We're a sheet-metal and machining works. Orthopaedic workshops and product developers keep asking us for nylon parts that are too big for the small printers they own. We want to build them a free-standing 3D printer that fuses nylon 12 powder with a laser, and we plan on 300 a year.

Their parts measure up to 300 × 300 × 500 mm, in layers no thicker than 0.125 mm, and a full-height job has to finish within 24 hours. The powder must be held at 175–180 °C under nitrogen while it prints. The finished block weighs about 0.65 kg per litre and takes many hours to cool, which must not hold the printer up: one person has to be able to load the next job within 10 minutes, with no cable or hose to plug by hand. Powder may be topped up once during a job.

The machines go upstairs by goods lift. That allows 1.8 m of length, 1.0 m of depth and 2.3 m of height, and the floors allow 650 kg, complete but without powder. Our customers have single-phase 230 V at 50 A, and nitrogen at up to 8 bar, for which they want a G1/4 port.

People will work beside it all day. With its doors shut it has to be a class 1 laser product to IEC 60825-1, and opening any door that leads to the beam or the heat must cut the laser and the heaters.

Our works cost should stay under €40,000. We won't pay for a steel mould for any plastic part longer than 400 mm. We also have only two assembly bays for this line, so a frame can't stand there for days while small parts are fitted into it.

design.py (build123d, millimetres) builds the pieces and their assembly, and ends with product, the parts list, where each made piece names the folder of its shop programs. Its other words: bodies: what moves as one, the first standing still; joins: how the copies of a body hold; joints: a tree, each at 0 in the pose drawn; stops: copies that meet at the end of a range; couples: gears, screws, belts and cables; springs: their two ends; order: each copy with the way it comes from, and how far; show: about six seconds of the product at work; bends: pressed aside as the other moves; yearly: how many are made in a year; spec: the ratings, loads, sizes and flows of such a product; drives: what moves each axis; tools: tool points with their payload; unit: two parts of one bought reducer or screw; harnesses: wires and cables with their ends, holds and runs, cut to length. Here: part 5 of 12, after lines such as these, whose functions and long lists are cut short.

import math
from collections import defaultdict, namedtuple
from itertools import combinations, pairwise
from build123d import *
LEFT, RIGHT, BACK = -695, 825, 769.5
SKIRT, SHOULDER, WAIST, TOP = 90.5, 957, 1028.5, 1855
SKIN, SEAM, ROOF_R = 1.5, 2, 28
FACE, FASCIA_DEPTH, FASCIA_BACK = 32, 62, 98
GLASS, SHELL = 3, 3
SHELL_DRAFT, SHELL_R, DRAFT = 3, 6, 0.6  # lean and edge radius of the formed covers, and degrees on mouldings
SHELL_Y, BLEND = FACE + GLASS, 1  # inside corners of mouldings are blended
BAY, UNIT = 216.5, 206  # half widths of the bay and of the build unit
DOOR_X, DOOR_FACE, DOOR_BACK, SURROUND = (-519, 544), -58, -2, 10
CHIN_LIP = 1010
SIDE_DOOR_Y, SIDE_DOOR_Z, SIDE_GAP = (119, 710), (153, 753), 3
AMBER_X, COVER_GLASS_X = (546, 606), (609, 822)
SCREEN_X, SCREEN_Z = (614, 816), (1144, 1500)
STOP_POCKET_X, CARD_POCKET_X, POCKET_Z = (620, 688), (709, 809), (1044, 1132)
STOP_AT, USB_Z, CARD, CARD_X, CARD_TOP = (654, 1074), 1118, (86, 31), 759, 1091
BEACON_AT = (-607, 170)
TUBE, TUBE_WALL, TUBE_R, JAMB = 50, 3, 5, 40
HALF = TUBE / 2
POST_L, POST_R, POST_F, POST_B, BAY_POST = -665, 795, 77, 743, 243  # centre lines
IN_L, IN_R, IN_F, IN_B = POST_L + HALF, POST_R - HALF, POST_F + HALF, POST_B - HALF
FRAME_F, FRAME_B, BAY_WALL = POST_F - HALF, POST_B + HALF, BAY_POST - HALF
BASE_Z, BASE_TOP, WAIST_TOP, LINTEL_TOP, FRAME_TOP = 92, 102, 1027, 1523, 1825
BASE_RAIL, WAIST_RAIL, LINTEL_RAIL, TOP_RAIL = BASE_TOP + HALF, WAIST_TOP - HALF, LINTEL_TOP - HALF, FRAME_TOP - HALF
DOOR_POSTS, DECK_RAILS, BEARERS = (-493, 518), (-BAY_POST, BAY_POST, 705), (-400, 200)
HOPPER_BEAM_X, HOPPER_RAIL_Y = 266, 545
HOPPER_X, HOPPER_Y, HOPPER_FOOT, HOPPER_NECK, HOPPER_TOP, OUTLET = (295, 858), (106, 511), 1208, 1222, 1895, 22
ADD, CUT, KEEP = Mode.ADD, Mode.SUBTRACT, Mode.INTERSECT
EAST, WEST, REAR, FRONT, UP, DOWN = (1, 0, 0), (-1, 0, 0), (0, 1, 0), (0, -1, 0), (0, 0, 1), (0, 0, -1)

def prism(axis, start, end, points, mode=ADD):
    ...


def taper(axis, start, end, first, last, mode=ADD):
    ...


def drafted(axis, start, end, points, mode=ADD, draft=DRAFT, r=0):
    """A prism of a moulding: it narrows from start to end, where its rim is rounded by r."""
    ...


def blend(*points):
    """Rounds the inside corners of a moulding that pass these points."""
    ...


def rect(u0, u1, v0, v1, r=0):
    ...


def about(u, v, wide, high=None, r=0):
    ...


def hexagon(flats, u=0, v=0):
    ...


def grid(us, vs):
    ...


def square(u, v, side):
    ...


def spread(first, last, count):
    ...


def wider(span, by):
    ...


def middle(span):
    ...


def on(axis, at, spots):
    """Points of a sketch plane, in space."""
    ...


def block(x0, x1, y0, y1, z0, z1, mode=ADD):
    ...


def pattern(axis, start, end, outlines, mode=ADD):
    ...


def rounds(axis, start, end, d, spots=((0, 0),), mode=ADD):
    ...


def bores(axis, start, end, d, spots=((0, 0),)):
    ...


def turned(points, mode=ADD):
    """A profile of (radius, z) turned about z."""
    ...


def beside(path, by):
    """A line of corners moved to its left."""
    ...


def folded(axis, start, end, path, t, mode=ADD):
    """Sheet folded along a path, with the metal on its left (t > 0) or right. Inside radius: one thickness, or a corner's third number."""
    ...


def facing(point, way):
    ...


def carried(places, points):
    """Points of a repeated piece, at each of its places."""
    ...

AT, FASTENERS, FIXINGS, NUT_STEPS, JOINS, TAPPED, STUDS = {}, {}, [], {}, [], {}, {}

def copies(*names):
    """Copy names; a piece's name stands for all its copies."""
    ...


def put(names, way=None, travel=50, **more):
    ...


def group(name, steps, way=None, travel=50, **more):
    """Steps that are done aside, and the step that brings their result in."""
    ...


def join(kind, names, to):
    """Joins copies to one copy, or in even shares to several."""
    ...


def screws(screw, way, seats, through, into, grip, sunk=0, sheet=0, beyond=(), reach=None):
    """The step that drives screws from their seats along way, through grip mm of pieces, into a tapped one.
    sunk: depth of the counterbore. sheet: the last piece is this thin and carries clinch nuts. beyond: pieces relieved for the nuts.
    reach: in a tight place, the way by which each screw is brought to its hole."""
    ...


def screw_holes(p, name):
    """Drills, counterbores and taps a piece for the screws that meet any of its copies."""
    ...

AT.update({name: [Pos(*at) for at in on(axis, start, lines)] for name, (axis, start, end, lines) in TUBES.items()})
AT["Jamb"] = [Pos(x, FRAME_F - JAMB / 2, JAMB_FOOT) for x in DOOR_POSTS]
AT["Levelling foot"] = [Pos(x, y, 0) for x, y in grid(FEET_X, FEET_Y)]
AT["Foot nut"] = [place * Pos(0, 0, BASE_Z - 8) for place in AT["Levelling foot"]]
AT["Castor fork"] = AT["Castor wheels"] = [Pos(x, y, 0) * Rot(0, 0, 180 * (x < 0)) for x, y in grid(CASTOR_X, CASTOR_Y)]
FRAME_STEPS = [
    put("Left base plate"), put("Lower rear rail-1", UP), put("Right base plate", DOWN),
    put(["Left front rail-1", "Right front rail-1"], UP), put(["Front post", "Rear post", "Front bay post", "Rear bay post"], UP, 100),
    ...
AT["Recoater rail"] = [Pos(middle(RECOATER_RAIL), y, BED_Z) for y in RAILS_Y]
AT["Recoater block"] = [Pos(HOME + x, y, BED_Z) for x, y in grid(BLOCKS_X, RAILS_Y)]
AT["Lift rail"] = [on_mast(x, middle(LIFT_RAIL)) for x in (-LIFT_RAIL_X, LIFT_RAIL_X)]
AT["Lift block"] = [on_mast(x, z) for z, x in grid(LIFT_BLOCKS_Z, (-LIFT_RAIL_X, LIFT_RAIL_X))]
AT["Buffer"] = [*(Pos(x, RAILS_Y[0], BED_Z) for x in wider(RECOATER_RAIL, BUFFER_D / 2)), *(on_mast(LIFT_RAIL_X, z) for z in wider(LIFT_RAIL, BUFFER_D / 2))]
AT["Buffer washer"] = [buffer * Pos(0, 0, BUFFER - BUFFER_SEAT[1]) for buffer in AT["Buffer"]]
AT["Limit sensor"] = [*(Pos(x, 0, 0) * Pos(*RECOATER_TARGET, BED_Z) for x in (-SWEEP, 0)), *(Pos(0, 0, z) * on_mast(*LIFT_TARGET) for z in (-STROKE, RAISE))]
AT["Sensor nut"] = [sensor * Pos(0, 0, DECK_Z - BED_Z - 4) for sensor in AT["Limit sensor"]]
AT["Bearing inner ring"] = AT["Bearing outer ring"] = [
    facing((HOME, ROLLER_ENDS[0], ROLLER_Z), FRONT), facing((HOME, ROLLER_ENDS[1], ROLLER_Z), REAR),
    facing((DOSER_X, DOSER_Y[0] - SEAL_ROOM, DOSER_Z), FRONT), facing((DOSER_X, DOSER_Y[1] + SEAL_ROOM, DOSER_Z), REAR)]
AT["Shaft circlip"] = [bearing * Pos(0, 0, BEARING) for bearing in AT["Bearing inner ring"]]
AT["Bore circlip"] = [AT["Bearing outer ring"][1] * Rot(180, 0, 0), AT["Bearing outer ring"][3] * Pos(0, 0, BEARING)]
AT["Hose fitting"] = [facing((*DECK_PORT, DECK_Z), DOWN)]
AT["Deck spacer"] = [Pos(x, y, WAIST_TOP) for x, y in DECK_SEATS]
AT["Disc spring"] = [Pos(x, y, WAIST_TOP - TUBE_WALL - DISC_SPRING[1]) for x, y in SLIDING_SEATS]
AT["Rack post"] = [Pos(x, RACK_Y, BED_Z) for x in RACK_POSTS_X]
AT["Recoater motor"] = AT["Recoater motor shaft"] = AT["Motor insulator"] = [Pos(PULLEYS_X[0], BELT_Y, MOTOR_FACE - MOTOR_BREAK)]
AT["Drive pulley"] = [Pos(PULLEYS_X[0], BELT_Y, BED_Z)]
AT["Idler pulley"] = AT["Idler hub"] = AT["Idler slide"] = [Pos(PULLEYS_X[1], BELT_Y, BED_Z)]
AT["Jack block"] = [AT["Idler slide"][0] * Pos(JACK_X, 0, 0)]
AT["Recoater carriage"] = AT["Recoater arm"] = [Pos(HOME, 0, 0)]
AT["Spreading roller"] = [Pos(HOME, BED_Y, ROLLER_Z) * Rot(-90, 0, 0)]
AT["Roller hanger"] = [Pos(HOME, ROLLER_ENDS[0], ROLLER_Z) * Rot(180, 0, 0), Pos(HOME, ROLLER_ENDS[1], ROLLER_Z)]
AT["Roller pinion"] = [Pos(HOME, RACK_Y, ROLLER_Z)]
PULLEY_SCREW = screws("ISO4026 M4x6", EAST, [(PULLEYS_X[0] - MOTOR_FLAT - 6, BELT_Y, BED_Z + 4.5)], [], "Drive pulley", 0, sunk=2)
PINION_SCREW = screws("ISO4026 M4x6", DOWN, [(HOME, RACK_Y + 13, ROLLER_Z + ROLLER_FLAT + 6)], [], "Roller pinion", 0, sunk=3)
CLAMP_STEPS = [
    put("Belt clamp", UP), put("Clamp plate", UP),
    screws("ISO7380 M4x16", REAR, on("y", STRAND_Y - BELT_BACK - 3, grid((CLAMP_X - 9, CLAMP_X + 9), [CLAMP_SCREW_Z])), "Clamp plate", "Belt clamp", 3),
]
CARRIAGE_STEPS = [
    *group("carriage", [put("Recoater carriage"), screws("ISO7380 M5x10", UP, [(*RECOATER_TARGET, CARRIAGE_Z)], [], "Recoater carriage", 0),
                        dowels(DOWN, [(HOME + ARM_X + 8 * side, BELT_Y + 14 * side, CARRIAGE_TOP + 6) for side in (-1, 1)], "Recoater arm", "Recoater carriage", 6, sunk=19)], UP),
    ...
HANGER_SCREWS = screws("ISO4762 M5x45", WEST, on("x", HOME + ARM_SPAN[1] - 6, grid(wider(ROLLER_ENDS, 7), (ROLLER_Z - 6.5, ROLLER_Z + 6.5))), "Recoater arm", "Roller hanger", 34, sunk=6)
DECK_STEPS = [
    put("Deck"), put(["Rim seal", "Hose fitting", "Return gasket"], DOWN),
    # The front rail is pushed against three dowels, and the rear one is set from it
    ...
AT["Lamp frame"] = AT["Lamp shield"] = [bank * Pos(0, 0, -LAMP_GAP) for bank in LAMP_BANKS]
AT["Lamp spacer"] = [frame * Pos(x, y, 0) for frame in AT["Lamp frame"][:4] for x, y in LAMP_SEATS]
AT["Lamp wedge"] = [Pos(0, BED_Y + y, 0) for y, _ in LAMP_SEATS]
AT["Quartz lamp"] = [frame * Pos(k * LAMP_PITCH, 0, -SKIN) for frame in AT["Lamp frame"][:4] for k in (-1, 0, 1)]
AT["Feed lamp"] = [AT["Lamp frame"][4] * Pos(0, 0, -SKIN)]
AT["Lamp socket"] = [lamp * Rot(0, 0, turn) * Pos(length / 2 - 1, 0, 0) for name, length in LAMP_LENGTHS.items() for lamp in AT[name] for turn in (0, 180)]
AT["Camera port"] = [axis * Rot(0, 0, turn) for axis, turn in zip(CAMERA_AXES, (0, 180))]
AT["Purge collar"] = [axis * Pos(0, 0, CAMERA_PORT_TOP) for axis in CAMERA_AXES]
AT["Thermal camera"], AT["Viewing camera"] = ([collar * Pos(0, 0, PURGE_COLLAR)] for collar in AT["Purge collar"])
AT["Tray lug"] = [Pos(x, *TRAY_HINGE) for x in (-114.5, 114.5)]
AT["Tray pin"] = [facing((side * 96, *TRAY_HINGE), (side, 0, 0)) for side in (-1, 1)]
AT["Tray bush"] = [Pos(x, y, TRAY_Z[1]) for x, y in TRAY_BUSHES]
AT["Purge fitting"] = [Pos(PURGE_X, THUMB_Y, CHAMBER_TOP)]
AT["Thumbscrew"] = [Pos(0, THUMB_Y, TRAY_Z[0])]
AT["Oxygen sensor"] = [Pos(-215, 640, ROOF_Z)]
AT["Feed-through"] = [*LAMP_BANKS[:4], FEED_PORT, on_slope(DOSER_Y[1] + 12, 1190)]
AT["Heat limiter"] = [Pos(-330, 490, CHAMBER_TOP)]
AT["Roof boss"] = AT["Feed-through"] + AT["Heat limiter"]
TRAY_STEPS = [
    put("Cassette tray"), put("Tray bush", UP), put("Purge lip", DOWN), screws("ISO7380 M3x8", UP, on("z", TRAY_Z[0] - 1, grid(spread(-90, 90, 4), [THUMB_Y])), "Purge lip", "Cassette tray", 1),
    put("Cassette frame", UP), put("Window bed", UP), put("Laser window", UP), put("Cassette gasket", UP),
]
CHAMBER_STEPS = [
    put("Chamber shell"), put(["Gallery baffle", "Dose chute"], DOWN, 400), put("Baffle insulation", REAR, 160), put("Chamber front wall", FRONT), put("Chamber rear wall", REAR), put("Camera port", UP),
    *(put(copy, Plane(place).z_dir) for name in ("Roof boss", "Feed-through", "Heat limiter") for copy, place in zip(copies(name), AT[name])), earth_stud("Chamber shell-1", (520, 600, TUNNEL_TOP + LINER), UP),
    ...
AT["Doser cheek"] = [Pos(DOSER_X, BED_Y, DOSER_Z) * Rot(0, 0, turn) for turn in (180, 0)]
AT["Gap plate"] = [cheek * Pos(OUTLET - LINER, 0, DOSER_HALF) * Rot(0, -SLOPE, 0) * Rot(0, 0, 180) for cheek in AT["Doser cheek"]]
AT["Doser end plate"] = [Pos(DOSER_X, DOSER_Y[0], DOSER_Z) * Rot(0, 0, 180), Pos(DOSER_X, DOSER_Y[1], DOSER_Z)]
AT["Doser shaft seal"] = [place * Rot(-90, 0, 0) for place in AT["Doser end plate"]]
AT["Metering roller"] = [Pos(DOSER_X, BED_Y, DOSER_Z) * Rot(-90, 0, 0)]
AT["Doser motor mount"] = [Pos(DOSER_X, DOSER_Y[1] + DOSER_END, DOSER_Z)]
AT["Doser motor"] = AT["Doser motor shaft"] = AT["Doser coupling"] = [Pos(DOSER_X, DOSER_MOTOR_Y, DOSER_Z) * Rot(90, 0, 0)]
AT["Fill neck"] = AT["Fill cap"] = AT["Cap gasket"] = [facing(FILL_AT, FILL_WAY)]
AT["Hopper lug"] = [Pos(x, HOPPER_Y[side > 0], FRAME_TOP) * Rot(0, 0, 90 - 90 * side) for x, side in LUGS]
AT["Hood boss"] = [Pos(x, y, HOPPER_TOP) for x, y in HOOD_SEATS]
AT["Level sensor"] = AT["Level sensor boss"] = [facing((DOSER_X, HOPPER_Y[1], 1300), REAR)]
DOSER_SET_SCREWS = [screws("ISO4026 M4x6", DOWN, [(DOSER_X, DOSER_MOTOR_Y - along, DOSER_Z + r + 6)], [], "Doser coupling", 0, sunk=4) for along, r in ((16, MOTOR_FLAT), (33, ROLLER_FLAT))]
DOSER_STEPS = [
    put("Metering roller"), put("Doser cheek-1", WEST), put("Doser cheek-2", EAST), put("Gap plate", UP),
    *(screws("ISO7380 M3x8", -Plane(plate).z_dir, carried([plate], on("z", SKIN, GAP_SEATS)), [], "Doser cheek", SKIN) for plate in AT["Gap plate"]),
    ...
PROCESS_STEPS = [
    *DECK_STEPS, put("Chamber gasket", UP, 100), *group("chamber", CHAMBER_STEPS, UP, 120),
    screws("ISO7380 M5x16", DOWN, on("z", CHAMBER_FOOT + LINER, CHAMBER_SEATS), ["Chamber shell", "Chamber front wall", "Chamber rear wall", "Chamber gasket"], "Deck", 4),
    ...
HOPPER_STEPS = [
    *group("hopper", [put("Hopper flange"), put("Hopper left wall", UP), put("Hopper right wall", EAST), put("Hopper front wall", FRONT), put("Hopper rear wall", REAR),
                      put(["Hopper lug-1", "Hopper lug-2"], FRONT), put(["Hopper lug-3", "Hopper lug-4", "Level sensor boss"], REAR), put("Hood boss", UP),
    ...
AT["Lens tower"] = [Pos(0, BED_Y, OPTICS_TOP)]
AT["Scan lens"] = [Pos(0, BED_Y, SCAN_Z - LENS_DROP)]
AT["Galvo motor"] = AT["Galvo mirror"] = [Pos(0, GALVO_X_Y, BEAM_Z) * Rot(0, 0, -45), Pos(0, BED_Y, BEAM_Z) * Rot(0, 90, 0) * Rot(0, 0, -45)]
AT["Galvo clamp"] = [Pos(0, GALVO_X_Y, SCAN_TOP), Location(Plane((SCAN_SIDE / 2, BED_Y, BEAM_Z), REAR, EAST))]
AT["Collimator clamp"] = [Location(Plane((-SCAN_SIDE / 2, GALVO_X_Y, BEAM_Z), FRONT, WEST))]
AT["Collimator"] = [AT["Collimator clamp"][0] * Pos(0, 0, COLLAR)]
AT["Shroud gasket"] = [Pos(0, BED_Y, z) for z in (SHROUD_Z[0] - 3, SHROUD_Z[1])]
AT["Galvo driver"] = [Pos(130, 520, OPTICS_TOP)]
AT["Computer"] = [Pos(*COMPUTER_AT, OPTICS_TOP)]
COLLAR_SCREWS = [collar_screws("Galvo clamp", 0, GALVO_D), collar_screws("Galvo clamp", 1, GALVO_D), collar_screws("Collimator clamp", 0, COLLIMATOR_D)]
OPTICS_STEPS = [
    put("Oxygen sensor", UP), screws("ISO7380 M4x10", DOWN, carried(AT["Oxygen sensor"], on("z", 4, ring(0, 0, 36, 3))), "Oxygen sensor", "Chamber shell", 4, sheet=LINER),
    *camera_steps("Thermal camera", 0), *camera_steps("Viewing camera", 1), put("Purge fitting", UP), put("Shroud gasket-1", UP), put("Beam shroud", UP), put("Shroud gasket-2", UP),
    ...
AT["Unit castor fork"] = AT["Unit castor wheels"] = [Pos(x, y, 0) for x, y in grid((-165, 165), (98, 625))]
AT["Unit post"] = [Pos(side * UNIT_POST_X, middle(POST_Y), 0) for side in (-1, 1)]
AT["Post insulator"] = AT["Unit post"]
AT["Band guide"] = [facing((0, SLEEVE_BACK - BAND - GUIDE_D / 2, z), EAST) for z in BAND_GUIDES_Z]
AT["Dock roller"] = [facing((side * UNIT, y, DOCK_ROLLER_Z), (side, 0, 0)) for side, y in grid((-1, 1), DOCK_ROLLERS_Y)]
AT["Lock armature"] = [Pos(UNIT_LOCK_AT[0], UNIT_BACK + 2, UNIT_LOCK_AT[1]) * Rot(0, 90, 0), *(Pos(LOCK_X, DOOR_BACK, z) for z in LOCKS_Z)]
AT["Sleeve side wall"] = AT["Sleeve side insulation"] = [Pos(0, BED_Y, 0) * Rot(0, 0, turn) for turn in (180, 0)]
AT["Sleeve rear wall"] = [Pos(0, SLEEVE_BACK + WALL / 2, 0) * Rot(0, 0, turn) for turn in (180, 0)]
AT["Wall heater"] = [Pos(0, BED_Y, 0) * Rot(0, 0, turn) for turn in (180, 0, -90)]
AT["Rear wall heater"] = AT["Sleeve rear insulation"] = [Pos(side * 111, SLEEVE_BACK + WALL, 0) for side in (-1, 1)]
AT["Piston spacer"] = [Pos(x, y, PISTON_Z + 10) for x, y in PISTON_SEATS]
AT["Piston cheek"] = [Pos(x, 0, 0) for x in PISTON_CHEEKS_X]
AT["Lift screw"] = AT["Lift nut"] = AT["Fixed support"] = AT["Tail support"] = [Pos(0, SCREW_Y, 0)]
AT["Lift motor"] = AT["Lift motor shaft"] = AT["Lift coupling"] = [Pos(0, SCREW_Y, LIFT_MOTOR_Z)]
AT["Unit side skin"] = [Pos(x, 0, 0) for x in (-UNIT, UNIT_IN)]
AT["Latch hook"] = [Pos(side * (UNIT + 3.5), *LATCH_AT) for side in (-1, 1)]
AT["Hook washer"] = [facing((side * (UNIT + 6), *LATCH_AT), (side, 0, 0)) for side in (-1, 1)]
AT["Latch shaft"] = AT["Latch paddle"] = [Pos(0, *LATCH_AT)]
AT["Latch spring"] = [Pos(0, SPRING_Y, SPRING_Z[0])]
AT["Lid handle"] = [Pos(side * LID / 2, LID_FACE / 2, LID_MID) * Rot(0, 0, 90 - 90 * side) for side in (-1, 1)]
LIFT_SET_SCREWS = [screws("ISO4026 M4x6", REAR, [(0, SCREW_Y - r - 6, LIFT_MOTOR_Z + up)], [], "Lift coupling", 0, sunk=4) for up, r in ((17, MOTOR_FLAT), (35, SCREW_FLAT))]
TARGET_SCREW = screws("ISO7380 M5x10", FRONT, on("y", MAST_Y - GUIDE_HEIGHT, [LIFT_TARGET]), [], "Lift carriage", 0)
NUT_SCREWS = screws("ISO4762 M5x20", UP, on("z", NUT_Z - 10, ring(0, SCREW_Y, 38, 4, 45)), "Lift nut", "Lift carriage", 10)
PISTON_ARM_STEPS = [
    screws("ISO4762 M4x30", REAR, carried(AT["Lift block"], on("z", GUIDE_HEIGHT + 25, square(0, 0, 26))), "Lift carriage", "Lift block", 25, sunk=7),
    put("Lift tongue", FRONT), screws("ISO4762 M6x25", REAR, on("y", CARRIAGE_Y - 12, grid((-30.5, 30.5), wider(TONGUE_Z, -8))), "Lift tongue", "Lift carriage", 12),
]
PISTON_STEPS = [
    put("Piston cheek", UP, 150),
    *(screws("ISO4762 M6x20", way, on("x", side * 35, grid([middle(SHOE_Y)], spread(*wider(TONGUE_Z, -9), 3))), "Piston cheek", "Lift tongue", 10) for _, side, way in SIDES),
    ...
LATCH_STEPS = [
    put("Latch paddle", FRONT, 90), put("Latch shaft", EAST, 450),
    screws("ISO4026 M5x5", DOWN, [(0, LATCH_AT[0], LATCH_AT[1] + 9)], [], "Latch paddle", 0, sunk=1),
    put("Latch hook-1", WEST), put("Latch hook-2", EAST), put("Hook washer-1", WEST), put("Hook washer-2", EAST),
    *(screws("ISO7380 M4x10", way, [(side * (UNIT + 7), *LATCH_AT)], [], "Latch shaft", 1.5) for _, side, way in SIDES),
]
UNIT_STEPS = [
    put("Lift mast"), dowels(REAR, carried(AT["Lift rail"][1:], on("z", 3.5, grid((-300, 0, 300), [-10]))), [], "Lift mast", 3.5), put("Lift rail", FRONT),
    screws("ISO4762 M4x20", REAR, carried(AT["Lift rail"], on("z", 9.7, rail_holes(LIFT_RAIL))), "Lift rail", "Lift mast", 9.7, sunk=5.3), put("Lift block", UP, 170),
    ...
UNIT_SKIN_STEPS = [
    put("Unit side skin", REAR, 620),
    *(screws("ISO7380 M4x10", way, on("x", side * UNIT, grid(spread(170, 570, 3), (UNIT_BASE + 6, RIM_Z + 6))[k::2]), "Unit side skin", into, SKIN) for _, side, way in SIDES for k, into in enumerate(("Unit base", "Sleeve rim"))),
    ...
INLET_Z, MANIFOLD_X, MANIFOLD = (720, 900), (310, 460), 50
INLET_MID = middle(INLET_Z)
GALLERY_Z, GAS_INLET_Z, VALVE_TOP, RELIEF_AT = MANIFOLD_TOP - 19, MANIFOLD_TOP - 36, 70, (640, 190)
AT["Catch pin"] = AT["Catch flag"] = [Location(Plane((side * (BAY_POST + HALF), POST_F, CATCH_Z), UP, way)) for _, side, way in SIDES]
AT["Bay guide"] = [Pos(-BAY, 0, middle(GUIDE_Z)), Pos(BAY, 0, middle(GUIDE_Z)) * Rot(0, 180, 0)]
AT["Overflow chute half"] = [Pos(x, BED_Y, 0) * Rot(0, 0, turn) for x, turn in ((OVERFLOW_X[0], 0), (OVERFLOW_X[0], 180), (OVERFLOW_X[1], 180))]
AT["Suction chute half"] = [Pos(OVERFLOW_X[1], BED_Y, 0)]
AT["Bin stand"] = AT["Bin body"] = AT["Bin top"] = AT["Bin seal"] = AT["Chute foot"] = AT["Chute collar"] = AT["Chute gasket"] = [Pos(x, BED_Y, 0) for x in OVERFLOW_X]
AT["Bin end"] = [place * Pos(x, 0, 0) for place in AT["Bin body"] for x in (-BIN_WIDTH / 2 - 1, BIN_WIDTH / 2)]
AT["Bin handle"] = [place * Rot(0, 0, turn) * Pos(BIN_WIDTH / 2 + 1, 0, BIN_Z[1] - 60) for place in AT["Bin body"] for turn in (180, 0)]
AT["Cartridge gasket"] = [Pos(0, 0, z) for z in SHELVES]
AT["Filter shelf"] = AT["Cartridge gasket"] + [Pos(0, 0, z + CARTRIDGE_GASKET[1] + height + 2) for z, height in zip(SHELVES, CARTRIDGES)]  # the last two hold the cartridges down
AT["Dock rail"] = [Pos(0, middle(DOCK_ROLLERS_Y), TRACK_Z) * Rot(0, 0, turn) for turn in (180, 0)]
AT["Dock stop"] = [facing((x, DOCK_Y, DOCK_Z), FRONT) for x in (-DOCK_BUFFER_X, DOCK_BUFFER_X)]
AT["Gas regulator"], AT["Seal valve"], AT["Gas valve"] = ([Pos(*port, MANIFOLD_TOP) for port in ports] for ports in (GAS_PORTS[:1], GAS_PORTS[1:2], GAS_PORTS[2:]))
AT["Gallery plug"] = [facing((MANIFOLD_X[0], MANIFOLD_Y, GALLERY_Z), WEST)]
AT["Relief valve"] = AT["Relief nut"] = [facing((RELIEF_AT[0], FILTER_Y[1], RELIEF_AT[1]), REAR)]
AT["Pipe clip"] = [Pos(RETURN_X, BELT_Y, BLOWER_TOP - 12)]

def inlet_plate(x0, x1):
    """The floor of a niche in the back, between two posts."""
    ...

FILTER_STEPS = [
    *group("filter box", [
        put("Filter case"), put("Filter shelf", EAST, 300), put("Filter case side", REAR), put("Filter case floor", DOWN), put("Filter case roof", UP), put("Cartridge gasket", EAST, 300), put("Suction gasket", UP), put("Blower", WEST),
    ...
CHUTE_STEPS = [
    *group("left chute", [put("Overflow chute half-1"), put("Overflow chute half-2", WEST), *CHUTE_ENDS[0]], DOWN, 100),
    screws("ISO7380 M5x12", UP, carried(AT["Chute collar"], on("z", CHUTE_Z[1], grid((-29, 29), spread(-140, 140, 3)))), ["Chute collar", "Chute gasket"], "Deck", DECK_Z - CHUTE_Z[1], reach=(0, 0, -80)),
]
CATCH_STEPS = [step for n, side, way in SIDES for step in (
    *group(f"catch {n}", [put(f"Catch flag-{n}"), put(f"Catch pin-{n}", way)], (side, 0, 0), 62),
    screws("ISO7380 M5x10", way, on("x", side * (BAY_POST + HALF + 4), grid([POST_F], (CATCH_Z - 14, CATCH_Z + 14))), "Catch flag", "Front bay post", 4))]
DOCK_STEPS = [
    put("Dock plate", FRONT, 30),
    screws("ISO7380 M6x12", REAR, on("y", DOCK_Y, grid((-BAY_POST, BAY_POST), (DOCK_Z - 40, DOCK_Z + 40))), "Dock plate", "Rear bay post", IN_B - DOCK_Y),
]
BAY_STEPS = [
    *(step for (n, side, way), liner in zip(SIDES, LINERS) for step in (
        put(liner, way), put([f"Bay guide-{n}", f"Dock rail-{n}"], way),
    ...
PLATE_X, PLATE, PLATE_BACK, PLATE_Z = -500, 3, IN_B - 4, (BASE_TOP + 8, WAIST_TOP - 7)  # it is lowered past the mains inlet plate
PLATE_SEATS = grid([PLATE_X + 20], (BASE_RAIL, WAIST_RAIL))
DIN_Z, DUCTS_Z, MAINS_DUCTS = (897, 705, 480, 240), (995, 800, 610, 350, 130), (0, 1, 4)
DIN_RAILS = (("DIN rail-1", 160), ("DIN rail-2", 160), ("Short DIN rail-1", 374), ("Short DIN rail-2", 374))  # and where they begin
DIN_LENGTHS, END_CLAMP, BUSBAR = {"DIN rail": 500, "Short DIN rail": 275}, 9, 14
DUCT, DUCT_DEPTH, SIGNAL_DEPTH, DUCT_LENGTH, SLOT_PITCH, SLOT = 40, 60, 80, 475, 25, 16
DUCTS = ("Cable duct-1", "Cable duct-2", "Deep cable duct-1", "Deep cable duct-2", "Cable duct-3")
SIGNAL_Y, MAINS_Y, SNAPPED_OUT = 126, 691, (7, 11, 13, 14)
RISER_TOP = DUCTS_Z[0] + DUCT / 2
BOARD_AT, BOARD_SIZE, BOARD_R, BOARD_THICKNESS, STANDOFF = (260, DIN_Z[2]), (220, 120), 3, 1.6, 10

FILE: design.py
BOARD_HOLES = grid(spread(5 - BOARD_SIZE[0] / 2, BOARD_SIZE[0] / 2 - 5, 3), (5 - BOARD_SIZE[1] / 2, BOARD_SIZE[1] / 2 - 5))
BOARD_PLUGS = {"J1": (-74, -42), "J2": (-24, -42), "J3": (-83, 42), "J4": (-47, 42), "J5": (-10, 42), "J6": (20, 42), "J7": (50, 42), "J8": (80, 42)}
ISOLATOR_X, ISOLATOR_Z, GLAND_Z, GLAND_BORE, NETWORK_X = -596, 850, 755, 20, -320
RailUnit = namedtuple("RailUnit", "row wide high deep nose centres")
DIN_UNITS = {
    "Circuit breaker": RailUnit(0, 35.8, 85, 76, 45, spread(199, 379, 6)),
    "Contactor": RailUnit(0, 45, 85, 100, 45, (471, 421)),
    "Mains filter": RailUnit(0, 100, 85, 85, 50, [546]),
    "Terminal block": RailUnit(0, 48, 70, 76, 40, [621]),
    "Heater relay": RailUnit(1, 75, 90, 102, 55, spread(233.5, 608.5, 6)),
    "Stepper drive": RailUnit(2, 34, 118, 82, 90, spread(408.5, 508.5, 3)),
    "Fuse block": RailUnit(2, 22.5, 99, 100, 60, (558.5, 583.5)),
    "Safety relay": RailUnit(2, 22.5, 99, 114, 60, [608.5]),
    "Logic supply": RailUnit(3, 85, 125, 128, 105, [444.5]),
    "Laser supply": RailUnit(3, 110, 125, 135, 105, [551]),
}
# copy: its box, as spans in y and z
DUCT_BOXES = {DUCTS[k]: ((start, start + DUCT_LENGTH), wider((z, z), DUCT / 2)) for k, z in enumerate(DUCTS_Z)
              for start in [MAINS_Y - DUCT / 2 - DUCT_LENGTH if k in MAINS_DUCTS else SIGNAL_Y + DUCT / 2]}
DUCT_BOXES |= {copy: (wider((y, y), DUCT / 2), (DUCTS_Z[k] - DUCT / 2, RISER_TOP)) for copy, y, k in (("Signal riser-1", SIGNAL_Y, 4), ("Mains riser-1", MAINS_Y, 4))}


def row_ends(row):
    edges = [y + side * unit.wide / 2 for unit in DIN_UNITS.values() if unit.row == row for y, side in grid(unit.centres, (-1, 1))]
    return wider((min(edges), max(edges)), END_CLAMP / 2)


def din_housing(wide, high, deep, nose):
    """A housing that clips over a 35 x 7.5 rail."""
    step = 0.72 * deep
    prism("y", -wide / 2, wide / 2, [(-3, -high / 2), (-3, high / 2), (-step, high / 2), (-step, nose / 2), (-deep, nose / 2), (-deep, -nose / 2), (-step, -nose / 2), (-step, -high / 2)])
    prism("y", -wide / 2, wide / 2, [(-3, -16.8), (-6.5, -16.8), (-6.5, -17.5), (-7.5, -17.5), (-7.5, 17.5), (-6.5, 17.5), (-6.5, 16.8), (-3, 16.8)], CUT)


def din_unit(name):
    """With the wells of its terminal screws on both shoulders."""
    _, wide, high, deep, nose, _ = DIN_UNITS[name]
    din_housing(wide, high, deep, nose)
    bores("x", -deep, 6 - 0.72 * deep, 5, grid((-wide / 4, wide / 4), (-(high + nose) / 4, (high + nose) / 4)))


def din_rail(name):
    side = [(0, 13.5), (-6.5, 13.5), (-6.5, 17.5), (-7.5, 17.5), (-7.5, 12.5), (-1, 12.5)]
    prism("y", 0, DIN_LENGTHS[name], side + [(x, -z) for x, z in side[::-1]])


def slotted_duct(length, depth):
    """Along y, with a groove in each wall for the cover's lips."""
    block(-depth, 0, 0, length, -DUCT / 2, DUCT / 2)
    block(-depth, -2, 0, length, 2 - DUCT / 2, DUCT / 2 - 2, CUT)
    pattern("y", 0, length, [about(4 - depth, side * DUCT / 2, 2, 1.2) for side in (-1, 1)], CUT)
    pattern("z", -DUCT / 2, DUCT / 2, [about(-9 - depth / 2, SLOT_PITCH * (k + 0.5), depth, SLOT) for k in range(int(length // SLOT_PITCH))], CUT)


def riser(side, ducts, depth):
    """Its wall is cut away where the ducts join it."""
    foot = DUCTS_Z[4] - DUCT / 2
    slotted_duct(RISER_TOP - foot, depth)
    pattern("z", side * (DUCT / 2 - 2), side * DUCT / 2, [about(-2 - depth / 2, DUCTS_Z[k] - foot, depth, 60) for k in ducts], CUT)


def duct_cover(length):
    side = [(-DUCT_DEPTH - 1.5, DUCT / 2 + 1.2), (5 - DUCT_DEPTH, DUCT / 2 + 1.2), (5 - DUCT_DEPTH, DUCT / 2), (3 - DUCT_DEPTH, DUCT / 2 - 0.6), (3 - DUCT_DEPTH, DUCT / 2), (-DUCT_DEPTH, DUCT / 2)]
    prism("y", 2, length - 2, side + [(x, -z) for x, z in side[::-1]])


AT.update({name: [Pos(PLATE_X, y, DIN_Z[row]) for row, (copy, y) in enumerate(DIN_RAILS) if copy.startswith(name)] for name in DIN_LENGTHS})
AT.update({name: [Pos(PLATE_X, y, DIN_Z[unit.row]) for y in unit.centres] for name, unit in DIN_UNITS.items()})
END_CLAMPS = [(row, y) for row in range(4) for y in row_ends(row)] + [(3, 491.5)]
AT["End clamp"] = [Pos(PLATE_X, y, DIN_Z[row]) for row, y in END_CLAMPS]
AT["Comb busbar"] = [AT["Circuit breaker"][1] * Pos(0, 0, DIN_UNITS["Circuit breaker"].high / 2)]
AT.update({name: [Pos(PLATE_X, DUCT_BOXES[copy][0][0], z) for copy, z in zip(DUCTS, DUCTS_Z) if copy.startswith(name)] for name in ("Cable duct", "Deep cable duct")})
AT["Signal riser"], AT["Mains riser"] = ([Pos(PLATE_X, y, DUCTS_Z[4] - DUCT / 2) * Rot(90, 0, 0)] for y in (SIGNAL_Y, MAINS_Y))
AT["Duct cover"], AT["Riser cover"] = ([*(Pos(DUCT_DEPTH - SIGNAL_DEPTH, 0, 0) * place for place in AT[deep]), *AT[shallow]] for deep, shallow in (("Deep cable duct", "Cable duct"), ("Signal riser", "Mains riser")))
AT["Control board"] = [Location(Plane(origin=(PLATE_X + PLATE - STANDOFF, *BOARD_AT), x_dir=FRONT, z_dir=WEST))]
AT["Board standoff"] = [AT["Control board"][0] * Pos(x, y, -STANDOFF) for x, y in BOARD_HOLES]
AT["Plate spacer"] = [Pos(x, PLATE_BACK, z) for x, z in PLATE_SEATS]
AT["Isolator"] = AT["Isolator knob"] = [Pos(ISOLATOR_X, IN_B, ISOLATOR_Z)]
AT["Mains gland"] = AT["Gland nut"] = [facing((ISOLATOR_X, IN_B, GLAND_Z), REAR)]


def make_electrics_plate():
    with BuildPart() as p:
        prism("x", PLATE_X, PLATE_X + PLATE, rect(IN_F + 2 * PLATE, PLATE_BACK - 2 * PLATE, *PLATE_Z))
        for low, high in ((PLATE_Z[0], INLET_Z[0] - 10), (INLET_Z[1] + 10, PLATE_Z[1])):
            folded("z", low, high, [(PLATE_X + 32, IN_F), (PLATE_X, IN_F), (PLATE_X, PLATE_BACK), (PLATE_X + 32, PLATE_BACK)], -PLATE)
        bores("x", PLATE_X, PLATE_X + PLATE, 4.2, [at[1:] for at in carried(AT["Board standoff"], [(0, 0, 0)])])
        screw_holes(p, "Electrics plate")
    return p.part


def make_din_rail():
    with BuildPart() as p:
        din_rail("DIN rail")
        screw_holes(p, "DIN rail")
    return p.part


def make_short_din_rail():
    with BuildPart() as p:
        din_rail("Short DIN rail")
        screw_holes(p, "Short DIN rail")
    return p.part


def make_end_clamp():
    with BuildPart() as p:
        din_housing(END_CLAMP, 48, 38, 24)
    return p.part


def make_cable_duct():
    with BuildPart() as p:
        slotted_duct(DUCT_LENGTH, DUCT_DEPTH)
        screw_holes(p, "Cable duct")
    return p.part


def make_deep_cable_duct():
    """Fingers are snapped out where stiff cables sweep down to the board and the drives."""
    with BuildPart() as p:
        slotted_duct(DUCT_LENGTH, SIGNAL_DEPTH)
        pattern("z", -DUCT / 2, 0, [about(-9 - SIGNAL_DEPTH / 2, SLOT_PITCH * k, SIGNAL_DEPTH, SLOT) for k in SNAPPED_OUT], CUT)
        screw_holes(p, "Deep cable duct")
    return p.part


def make_signal_riser():
    with BuildPart() as p:
        riser(-1, (1, 2, 3), SIGNAL_DEPTH)
        screw_holes(p, "Signal riser")
    return p.part


def make_mains_riser():
    with BuildPart() as p:
        riser(1, MAINS_DUCTS, DUCT_DEPTH)
        screw_holes(p, "Mains riser")
    return p.part


def make_duct_cover():
    with BuildPart() as p:
        duct_cover(DUCT_LENGTH)
    return p.part


def make_riser_cover():
    with BuildPart() as p:
        duct_cover(RISER_TOP - DUCTS_Z[4] + DUCT / 2)
    return p.part


def make_circuit_breaker():
    with BuildPart() as p:
        din_unit("Circuit breaker")
        block(-84, -76, -15, 15, 2, 10)
        bores("z", 32, 43, 5, grid([-34], (-9, 9)))
    return p.part


def make_comb_busbar():
    with BuildPart() as p:
        first, *others = DIN_UNITS["Circuit breaker"].centres[1:]
        block(-44, -24, -17, others[-1] - first + 17, 0, BUSBAR)
        rounds("z", -10, 0, 5, grid([-34], [y - first + pole for y, pole in grid((first, *others), (-9, 9))]))
    return p.part


def make_contactor():
    with BuildPart() as p:
        din_unit("Contactor")
    return p.part


def make_safety_relay():
    with BuildPart() as p:
        din_unit("Safety relay")
    return p.part


def make_heater_relay():
    with BuildPart() as p:
        din_unit("Heater relay")
    return p.part


def make_logic_supply():
    with BuildPart() as p:
        din_unit("Logic supply")
    return p.part


def make_laser_supply():
    with BuildPart() as p:
        din_unit("Laser supply")
    return p.part


def make_stepper_drive():
    with BuildPart() as p:
        din_unit("Stepper drive")
    return p.part


def make_fuse_block():
    with BuildPart() as p:
        din_unit("Fuse block")
    return p.part


def make_terminal_block():
    with BuildPart() as p:
        din_unit("Terminal block")
    return p.part


def make_mains_filter():
    with BuildPart() as p:
        din_unit("Mains filter")
    return p.part


def make_board_standoff():
    with BuildPart() as p:
        turned(rect(1.5, 2.1, 0, STANDOFF))
        screw_holes(p, "Board standoff")
    return p.part


def make_plate_spacer():
    with BuildPart() as p:
        rounds("y", 0, IN_B - PLATE_BACK, 18)
        screw_holes(p, "Plate spacer")
    return p.part


def make_control_board():
    with BuildPart() as p:
        prism("z", 0, BOARD_THICKNESS, about(0, 0, *BOARD_SIZE, BOARD_R))
        bores("z", 0, BOARD_THICKNESS, 3.2, BOARD_HOLES)
    return p.part

def make_mains_inlet_plate():
    with BuildPart() as p:
        inlet_plate(POST_L, -BAY_POST)
        bores("y", IN_B - 2, IN_B, 32.5, [(ISOLATOR_X, GLAND_Z)])
        bores("y", IN_B - 2, IN_B, 22.5, [(ISOLATOR_X, ISOLATOR_Z)])
        bores("y", IN_B - 2, IN_B, 24, [(NETWORK_X, INLET_MID)])
        screw_holes(p, "Mains inlet plate")
    return p.part


def make_isolator():
    with BuildPart() as p:
        prism("y", -66, -2, about(0, 0, 66, 72, 4))
        prism("y", -2, 18, about(0, 0, 6))
        screw_holes(p, "Isolator")
    return p.part


def make_isolator_knob():
    with BuildPart() as p:
        rounds("y", 1, 12, 46)
        prism("y", 12, 32, about(0, 0, 12, 44, 4))
        prism("y", 1, 18, about(0, 0, 5.95), CUT)
    return p.part


def make_mains_gland():
    with BuildPart() as p:
        prism("z", 0, 8, hexagon(40))
        turned([(0, -12), (16, -12), (16, 8), (19, 8), (19, 34, 8), (0, 34)])
        bores("z", -12, 34, GLAND_BORE)
    return p.part


def make_gland_nut():
    with BuildPart() as p:
        prism("z", -9, -2, hexagon(41))
        bores("z", -9, -2, 32)
    return p.part


def make_network_socket():
    with BuildPart() as p:
        prism("y", IN_B, IN_B + 2, about(NETWORK_X, INLET_MID, 30, 48, 3))
        rounds("y", IN_B - 30, IN_B, 23.6, [(NETWORK_X, INLET_MID)])
        prism("y", IN_B - 14, IN_B + 2, about(NETWORK_X, INLET_MID, 12, 9), CUT)
        screw_holes(p, "Network socket")
        sockets("Network socket")
    return p.part


for name, unit in DIN_UNITS.items():
    join("clamp", name, DIN_RAILS[unit.row][0])
for copy, (row, _) in zip(copies("End clamp"), END_CLAMPS):
    join("clamp", copy, DIN_RAILS[row][0])
join("clamp", copies("Circuit breaker")[1:], "Comb busbar")
join("snap", "Duct cover", ["Deep cable duct", "Cable duct"])
join("snap", "Riser cover", ["Signal riser", "Mains riser"])
join("press", "Board standoff", "Electrics plate")
join("press", "Isolator knob", "Isolator")
INLET_SEATS = wider(INLET_Z, -30)
RAIL_STEPS = [put(copy, FRONT, 520) for _, copy in sorted((-place.position.Y, copy) for name in (*DIN_UNITS, "End clamp") for copy, place in zip(copies(name), AT[name]))]
ELECTRIC_STEPS = [
    *group("mains inlet", [
        put("Mains inlet plate"), put("Isolator", FRONT), screws("ISO7380 M4x10", FRONT, on("y", IN_B, square(ISOLATOR_X, ISOLATOR_Z, 48)), "Mains inlet plate", "Isolator", 2),
        put(["Isolator knob", "Mains gland", "Network socket"], REAR), put("Gland nut", FRONT),
        screws("ISO7380 M3x8", FRONT, on("y", IN_B + 2, grid([NETWORK_X], (INLET_MID - 18, INLET_MID + 18))), "Network socket", "Mains inlet plate", 2)], FRONT, 60),
    *group("gas inlet", [
        put("Gas manifold"), put(["Gas regulator", "Seal valve", "Gas valve"], UP), put("Gallery plug", WEST), put("Gas inlet plate", REAR),
        screws("ISO7380 M5x12", FRONT, on("y", IN_B, grid(wider(MANIFOLD_X, -9), [GAS_INLET_Z])), "Gas inlet plate", "Gas manifold", 2)], FRONT, 60),
    *(screws("ISO7380 M5x10", REAR, on("y", IN_B - 2, grid([x], INLET_SEATS)), plate, post, 2, reach=(60 if x == -BAY_POST else -60, -15, 0)) for x, plate, post in (
        (POST_L, "Mains inlet plate", "Rear post"), (-BAY_POST, "Mains inlet plate", "Rear bay post"), (BAY_POST, "Gas inlet plate", "Rear bay post"), (POST_R, "Gas inlet plate", "Rear post"))),
    *group("electrics", [
        put("Electrics plate"), put([*DIN_LENGTHS, *DUCTS], WEST),
        *(screws("ISO7380 M4x8", EAST, carried(AT[name], on("x", -1, grid((8, length - 8), [0]))), name, "Electrics plate", 1) for name, length in DIN_LENGTHS.items()),
        *RAIL_STEPS, put("Comb busbar", UP, 12), put("Board standoff", EAST), put(["Control board", "Signal riser", "Mains riser"], WEST, 70),
        *(screws("ISO7380 M4x8", EAST, carried(AT[name], on("x", -2, grid(along, [0]))), name, "Electrics plate", 2)
          for name, along in (("Cable duct", (50, DUCT_LENGTH - 50)), ("Deep cable duct", (50, DUCT_LENGTH - 50)), ("Signal riser", spread(60, 830, 3)), ("Mains riser", spread(60, 830, 3)))),
        screws("ISO7380 M3x8", EAST, carried(AT["Control board"], on("z", BOARD_THICKNESS, BOARD_HOLES)), "Control board", "Board standoff", BOARD_THICKNESS)], UP, 1750),
    screws("ISO7380 M6x12", FRONT, on("y", IN_F + PLATE, PLATE_SEATS), "Electrics plate", "Left front rail", PLATE), put("Plate spacer", EAST, 30),
    screws("ISO7380 M6x16", REAR, on("y", PLATE_BACK - PLATE, PLATE_SEATS), ["Electrics plate", "Plate spacer"], "Lower rear rail", IN_B - PLATE_BACK + PLATE),
]

# ======================================================================== Front panels and control column
UPPER = WAIST + SEAM
CHINS_X = ((DOOR_X[0], -BAY), (BAY, DOOR_X[1]))
CORNERS_X = ((LEFT, DOOR_X[0] - SKIN), (RIGHT, DOOR_X[1] + SKIN))
FASCIA_TABS = ((-580, -340), (330, 725))
FASCIA_BLOCKS = [(POST_L, 1130), (POST_L, 1560), (-560, TOP_RAIL), (POST_R, 1560), (660, TOP_RAIL)]
AT["Fascia block"] = [Pos(x, FRAME_F, z) for x, z in FASCIA_BLOCKS]
POD_FLOOR, SCREEN_PORTS_Z, SIGHT_LAMP_Z = FRAME_F - 4, 1290, (1240, 1740)
AT["Stop button"] = AT["Stop contact block"] = [facing((STOP_AT[0], POD_FLOOR, STOP_AT[1]), FRONT)]
POCKETS = [rect(*STOP_POCKET_X, *POCKET_Z, 6), rect(*CARD_POCKET_X, *POCKET_Z, 6)]
COLUMN_WINDOWS = [rect(*wider(AMBER_X, -5), 1200, 1772, 4), rect(*wider(SCREEN_X, 1), *wider(SCREEN_Z, 1), 4), *POCKETS]
POD_SEAT, CARD_Z, LEDGE = (POST_R, POCKET_Z[0] + 6), CARD_TOP - CARD[1] / 2, 6


def lower_fascia(outer, inner, tabs):
    """A tray with a bevelled shoulder; its outer cheek follows the bevel."""
    x0, x1 = sorted((outer, inner))
    folded("x", x0 + 2 * SKIN, x1 - 2 * SKIN, [(26, SKIRT), (0, SKIRT), (0, SHOULDER - 10)], -SKIN)
    folded("x", x0 + SKIN + 0.2, x1 - SKIN - 0.2, [(0, SHOULDER - 2), (0, SHOULDER, 6), (FACE, WAIST), (FRAME_F - 2, WAIST)], -SKIN)
    block(x0 + 2 * SKIN, x1 - 2 * SKIN, 0, SKIN, SHOULDER - 10, SHOULDER - 2)
    folded("z", SKIRT + 2 * SKIN, SHOULDER - 3, [(x0, 20), (x0, 0), (x1, 0), (x1, 20)], SKIN)
    for x, back in ((outer, [(FASCIA_DEPTH, SKIRT), (FASCIA_DEPTH, SHOULDER), (FASCIA_BACK, WAIST)]), (inner, [(FRAME_F - 2, SKIRT), (FRAME_F - 2, WAIST)])):
        prism("x", x, x + (SKIN if x == x0 else -SKIN), [(2 * SKIN, SKIRT), *back, (FACE, WAIST), (2 * SKIN, SHOULDER + 6.5)])
    pattern("z", WAIST - SKIN, WAIST, [rect(x - 35, x + 35, FRAME_F - 2, POST_F + 15) for x in tabs])


def chin(span, end):
    """The black sill under the door: hollow toward the shoulder that it is bonded to, rounded at its outer end."""
    def front_view(inset):
        ends = wider(span, -inset)
        return [(ends[end], SHOULDER + inset, 16 - inset), (ends[1 - end], SHOULDER + inset), (ends[1 - end], WAIST - inset), (ends[end], WAIST - inset)]

    top, lip, foot = beside([(DOOR_FACE, WAIST), (DOOR_FACE, CHIN_LIP), (0, SHOULDER)], SHELL)
    with BuildPart(mode=Mode.PRIVATE) as room:
        drafted("y", FACE, DOOR_FACE, front_view(SHELL), draft=1)
        prism("x", *span, [top, (*lip, 3), foot, (FACE, SHOULDER), (FACE, WAIST)], KEEP)
        fillet([edge for edge in room.edges() if edge.center().Y < FACE - 1], BLEND)
    drafted("y", FACE, DOOR_FACE - 1, front_view(0), draft=1)
    prism("x", *wider(span, 1), [(0, SHOULDER), (FACE, WAIST), (DOOR_FACE, WAIST, 4), (DOOR_FACE, CHIN_LIP, 6)], KEEP)
    add(room.part, mode=CUT)
    seam = wider(span, -12)[1 - end]
    block(seam - 0.5, seam + 0.5, DOOR_FACE, DOOR_FACE + 0.6, CHIN_LIP - 5, WAIST, CUT)


def corner_body(outer, inner, inset, past=0):
    """The shape of a formed corner cover, inset from its outside and run past its trimmed edges."""
    side, depth = math.copysign(1, outer - inner), (SHELL_Y + inset, FASCIA_BACK + past / 2)

    def section(y):
        lean = SHELL_DRAFT * (FASCIA_BACK - y) / (FASCIA_BACK - SHELL_Y)
        by, spare = inset + lean, max(past - lean, 0)
        return [(inner - side * spare, UPPER - spare), (outer - side * by, UPPER - spare), (outer - side * by, TOP - by, ROOF_R - by), (inner - side * spare, TOP - by)]

    with BuildPart(mode=Mode.PRIVATE) as body:
        taper("y", *depth, *map(section, depth))
        rim = body.faces().sort_by(Axis.Y)[0].edges()
        fillet([e for e in rim if e.center().Z > UPPER + 1 and side * (e.center().X - inner) > 1], SHELL_R - inset)
    return body.part


def fascia_shell(outer, inner):
    """Trimmed open below and toward the doors."""
    add(corner_body(outer, inner, 0))
    add(corner_body(outer, inner, SHELL, 20), mode=CUT)


def make_left_lower_fascia():
    with BuildPart() as p:
        lower_fascia(LEFT, -BAY, FASCIA_TABS[0])
        screw_holes(p, "Left lower fascia")
    return p.part


def make_right_lower_fascia():
    with BuildPart() as p:
        lower_fascia(RIGHT, BAY, FASCIA_TABS[1])
        screw_holes(p, "Right lower fascia")
    return p.part


def make_left_chin():
    with BuildPart() as p:
        chin(CHINS_X[0], 0)
    return p.part


def make_right_chin():
    with BuildPart() as p:
        chin(CHINS_X[1], 1)
    return p.part


def make_left_upper_fascia():
    with BuildPart() as p:
        fascia_shell(*CORNERS_X[0])
    return p.part


def make_column_shell():
    with BuildPart() as p:
        fascia_shell(*CORNERS_X[1])
        pattern("y", SHELL_Y, SHELL_Y + SHELL_R, COLUMN_WINDOWS, CUT)
    return p.part


def make_fascia_block():
    with BuildPart() as p:
        block(-15, 15, SHELL_Y + SHELL - FRAME_F, 0, -20, 20)
        screw_holes(p, "Fascia block")
    return p.part


def make_amber_strip():
    with BuildPart() as p:
        block(*AMBER_X, FACE, SHELL_Y, UPPER, TOP - SHELL_DRAFT)
    return p.part


def make_cover_glass():
    with BuildPart() as p:
        top = TOP - SHELL_DRAFT
        prism("y", FACE, SHELL_Y, [(COVER_GLASS_X[0], UPPER), (COVER_GLASS_X[1], UPPER), (COVER_GLASS_X[1], top, ROOF_R - SHELL_DRAFT), (COVER_GLASS_X[0], top)])
        pattern("y", FACE, SHELL_Y, [*POCKETS, rect(*wider(SCREEN_X, -3.8), *wider(SCREEN_Z, -5.8), 3)], CUT)
    return p.part


def make_touch_screen():
    with BuildPart() as p:
        prism("y", SHELL_Y, SHELL_Y + 11, rect(*SCREEN_X, *SCREEN_Z, 3))
        prism("y", FACE, SHELL_Y, rect(*wider(SCREEN_X, -4), *wider(SCREEN_Z, -6), 3))
        block(SCREEN_X[0] + 26, IN_R - 30, SHELL_Y + 11, SHELL_Y + 33, SCREEN_PORTS_Z, SCREEN_PORTS_Z + 90)  # its controller
        sockets("Touch screen")
    return p.part


def make_switch_pod():
    """The pockets of the stop button and of the material card."""
    with BuildPart() as p:
        front, back, ledge_top = SHELL_Y + SHELL, POD_FLOOR + SHELL, CARD_TOP + 18
        prism("y", front, front + 2, rect(*wider((STOP_POCKET_X[0], CARD_POCKET_X[1]), 6), *wider(POCKET_Z, 8), 8))
        for span, pocket in zip((STOP_POCKET_X, CARD_POCKET_X), POCKETS):
            drafted("y", front + 2, back, rect(*wider(span, SHELL), *wider(POCKET_Z, SHELL), 6 + SHELL), r=2)
            drafted("y", front, POD_FLOOR, pocket, CUT, r=BLEND)
            blend((middle(span), front + 2, POCKET_Z[1] + SHELL))
        drafted("y", POD_FLOOR, POD_FLOOR - LEDGE, rect(*wider(CARD_POCKET_X, 1), POCKET_Z[0] - 1, ledge_top, 6))
        drafted("y", back, back - LEDGE, rect(*CARD_POCKET_X, POCKET_Z[0], ledge_top - SHELL, 6), CUT, r=BLEND)
        for start, end, wall, mode in ((back - LEDGE, back, 2 * SHELL, ADD), (POD_FLOOR - LEDGE, POD_FLOOR, 0, CUT)):
            drafted("y", start, end, about(CARD_X, CARD_Z, CARD[0] + 0.6 + wall, CARD[1] + 0.7 + wall, 3 + wall / 2), mode)
            drafted("y", start, end, rect(*wider((CARD_X - 22, CARD_X + 22), wall / 2), CARD_Z, ledge_top + 2), mode)
        drafted("y", back - LEDGE, FRAME_F, about(*POD_SEAT, 7, r=3))
        blend((CARD_X, back - LEDGE, CARD_Z - CARD[1] / 2 - SHELL), (POD_SEAT[0], back - LEDGE, POD_SEAT[1]))
        bores("y", POD_FLOOR, back, 22.5, [STOP_AT])  # 22 hole
        prism("y", POD_FLOOR, back, about(STOP_AT[0], USB_Z, 12, 6, 2.5), CUT)
        screw_holes(p, "Switch pod")
    return p.part


def make_material_card():
    with BuildPart() as p:
        prism("y", POD_FLOOR - 5, POD_FLOOR, about(CARD_X, CARD_Z - 0.3, *CARD, 3))
    return p.part


def make_card_reader():
    with BuildPart() as p:
        block(CARD_POCKET_X[0], IN_R - 4, POD_FLOOR + 3, POD_FLOOR + 9, CARD_TOP - 44, CARD_TOP)
    return p.part


def make_usb_socket():
    with BuildPart() as p:
        prism("y", POD_FLOOR, POD_FLOOR + 3, about(STOP_AT[0], USB_Z, 12, 6, 2.5))
        prism("y", POD_FLOOR + 3, POD_FLOOR + 20, about(STOP_AT[0], USB_Z, 20, 10, 2))
        prism("y", POD_FLOOR, POD_FLOOR + 7, about(STOP_AT[0], USB_Z, 8.4, 2.6, 1.2), CUT)
    return p.part


def make_stop_button():
    with BuildPart() as p:
        turned([(0, -18), (11, -18), (11, 0), (14.5, 0), (14.5, 8), (10, 10), (10, 15), (16, 16), (16, 26, 4), (0, 27)])  # 22 device
    return p.part


def make_stop_contact_block():
    with BuildPart() as p:
        prism("z", -46, -3, about(0, 0, 32, r=4))
        bores("z", -19, -3, 22)
    return p.part


def make_sight_lamp():
    with BuildPart() as p:
        block(DOOR_POSTS[1] + HALF, DOOR_POSTS[1] + HALF + 6, POST_F - 9, POST_F + 9, *SIGHT_LAMP_Z)
        screw_holes(p, "Sight lamp")
    return p.part


# ======================================================================== Side, roof and rear skins
LAP = 13  # two skins share a tube, each screwed this far from its middle
SIDE_OPENING = rect(*wider(SIDE_DOOR_Y, SIDE_GAP), *wider(SIDE_DOOR_Z, SIDE_GAP), 2)
CABINET_Y, CABINET_Z, COVER_LEDGE = (132, 690), (138, 954), 22  # the opening before the electrics
COVER_SEATS = grid(wider(CABINET_Y, -12), spread(*wider(CABINET_Z, -40), 4))
HOPPER_GAP, HOOD_CATCH = HOPPER_Y[1] + 4, (150, 1450)
FANS = [(-575, 400), (-575, 560), (-390, 1665), (-250, 1665)]
LOWER_SEATS_Z, UPPER_SEATS_Z, REAR_SEATS_X = (180, 560, 950), (1080, 1400, 1740), spread(-560, 690, 5)
AT["Cabinet fan"] = [facing((x, FRAME_B, z), FRONT) for x, z in FANS]
AT["Beacon base"] = AT["Beacon lens"] = [Pos(*BEACON_AT, TOP)]


def lower_side(x, post):
    """Its front edge follows the fascia; flanges over the waist rail, under the base and round the rear post."""
    side = math.copysign(1, x)
    prism("x", x, x - side * SKIN, [(FASCIA_DEPTH + 4, SKIRT + 3), (BACK - 3, SKIRT + 3), (BACK - 3, WAIST - 3), (IN_F - 1, WAIST - 3), (FASCIA_DEPTH + 4, SHOULDER)])
    folded("y", FASCIA_DEPTH + 4, BACK - 3, [(x - side * 30, SKIRT), (x, SKIRT), (x, SKIRT + 20)], side * SKIN)
    folded("y", IN_F + 2, IN_B - 2, [(x, WAIST - 20), (x, WAIST), (post - side * 12, WAIST)], side * SKIN)
    folded("z", SKIRT + 3, WAIST - 3, [(x, BACK - 20), (x, BACK), (post + side, BACK)], side * SKIN)
    block(x, x - side * SKIN, IN_B, BACK - 3, WAIST - 3, WAIST)


def upper_side(x, post, roll_from, front_top):
    """Rolled over into the roof; flanges behind the front post and round the rear one."""
    side = math.copysign(1, x)
    block(x, x - side * SKIN, IN_F + 3, BACK - 3, UPPER, front_top)
    folded("y", roll_from, BACK - 3, [(x, front_top - 20), (x, TOP, ROOF_R - SKIN), (x - side * 36, TOP)], side * SKIN)
    folded("z", UPPER + 3, front_top, [(post - side * 12, IN_F), (x, IN_F), (x, IN_F + 20)], side * SKIN)
    folded("z", UPPER, TOP_RAIL - 1, [(x, BACK - 20), (x, BACK), (post + side, BACK)], side * SKIN)

def rear_panel(x0, x1, z0, z1, vents=(), niche=None):
    prism("y", FRAME_B, BACK, rect(x0 + 1, x1 - 1, z0 + 1, z1 - 1, 2))
    if vents:
        pattern("y", FRAME_B, BACK, [about(x + u, z, 6, 92, 3) for x, z in vents for u in spread(-40, 40, 9)], CUT)
    if niche:
        prism("y", FRAME_B, BACK, rect(*niche, *wider(INLET_Z, -4), 6), CUT)


def make_left_lower_side():
    with BuildPart() as p:
        lower_side(LEFT, POST_L)
        prism("x", LEFT, LEFT + SKIN, rect(*CABINET_Y, *CABINET_Z, 6), CUT)
        screw_holes(p, "Left lower side")
    return p.part


def make_cabinet_frame():
    with BuildPart() as p:
        prism("x", LEFT + SKIN, LEFT + 2 * SKIN, rect(*wider(CABINET_Y, 20), *wider(CABINET_Z, 20), 6))
        prism("x", LEFT + SKIN, LEFT + 2 * SKIN, rect(*wider(CABINET_Y, -COVER_LEDGE), *wider(CABINET_Z, -10), 6), CUT)
        screw_holes(p, "Cabinet frame")
    return p.part


def make_cabinet_cover():
    """Breakers, fuses and drives are reached by taking it off from outside."""
    with BuildPart() as p:
        prism("x", LEFT, LEFT + SKIN, rect(*wider(CABINET_Y, -1), *wider(CABINET_Z, -1), 5))
        screw_holes(p, "Cabinet cover")
    return p.part


def make_right_lower_side():
    with BuildPart() as p:
        lower_side(RIGHT, POST_R)
        prism("x", RIGHT - SKIN, RIGHT, SIDE_OPENING, CUT)
        screw_holes(p, "Right lower side")
    return p.part


def make_left_upper_side():
    with BuildPart() as p:
        upper_side(LEFT, POST_L, IN_F + 3, FRAME_TOP - TUBE - 2)
        screw_holes(p, "Left upper side")
    return p.part


def make_right_upper_side():
    with BuildPart() as p:
        upper_side(RIGHT, POST_R, HOPPER_GAP, 1520)
        bores("x", RIGHT - SKIN, RIGHT, 14, [HOOD_CATCH])
        screw_holes(p, "Right upper side")
    return p.part


def make_roof():
    with BuildPart() as p:
        folded("x", LEFT + 37, RIGHT - 37, [(IN_F + 3, TOP), (BACK, TOP), (BACK, TOP_RAIL + 1)], -SKIN)
        folded("x", IN_L + 5, HOPPER_BEAM_X - HALF - 5, [(IN_F, TOP_RAIL - 12), (IN_F, TOP), (IN_F + 20, TOP)], -SKIN)
        prism("y", FRAME_B, BACK, [(LEFT, TOP_RAIL + 1), (RIGHT, TOP_RAIL + 1), (RIGHT, TOP - 3, ROOF_R - 3), (LEFT, TOP - 3, ROOF_R - 3)])
        block(HOPPER_X[0] - 4, RIGHT, IN_F, HOPPER_GAP + 2, TOP - SKIN, TOP, CUT)
        bores("z", TOP - SKIN, TOP, 14, [BEACON_AT])
        screw_holes(p, "Roof")
    return p.part


def make_left_rear_panel():
    with BuildPart() as p:
        rear_panel(POST_L, -BAY_POST, SKIRT, WAIST_RAIL, [*FANS[:2], (-575, 240)], (IN_L + 10, -BAY_POST - HALF - 10))
        screw_holes(p, "Left rear panel")
    return p.part


def make_middle_rear_panel():
    with BuildPart() as p:
        rear_panel(-BAY_POST, BAY_POST, BASE_TOP, WAIST_RAIL, grid((-100, 100), (240, 880)))
        screw_holes(p, "Middle rear panel")
    return p.part


def make_right_rear_panel():
    with BuildPart() as p:
        rear_panel(BAY_POST, POST_R, SKIRT, WAIST_RAIL, [(380, 240)], MANIFOLD_X)
        screw_holes(p, "Right rear panel")
    return p.part
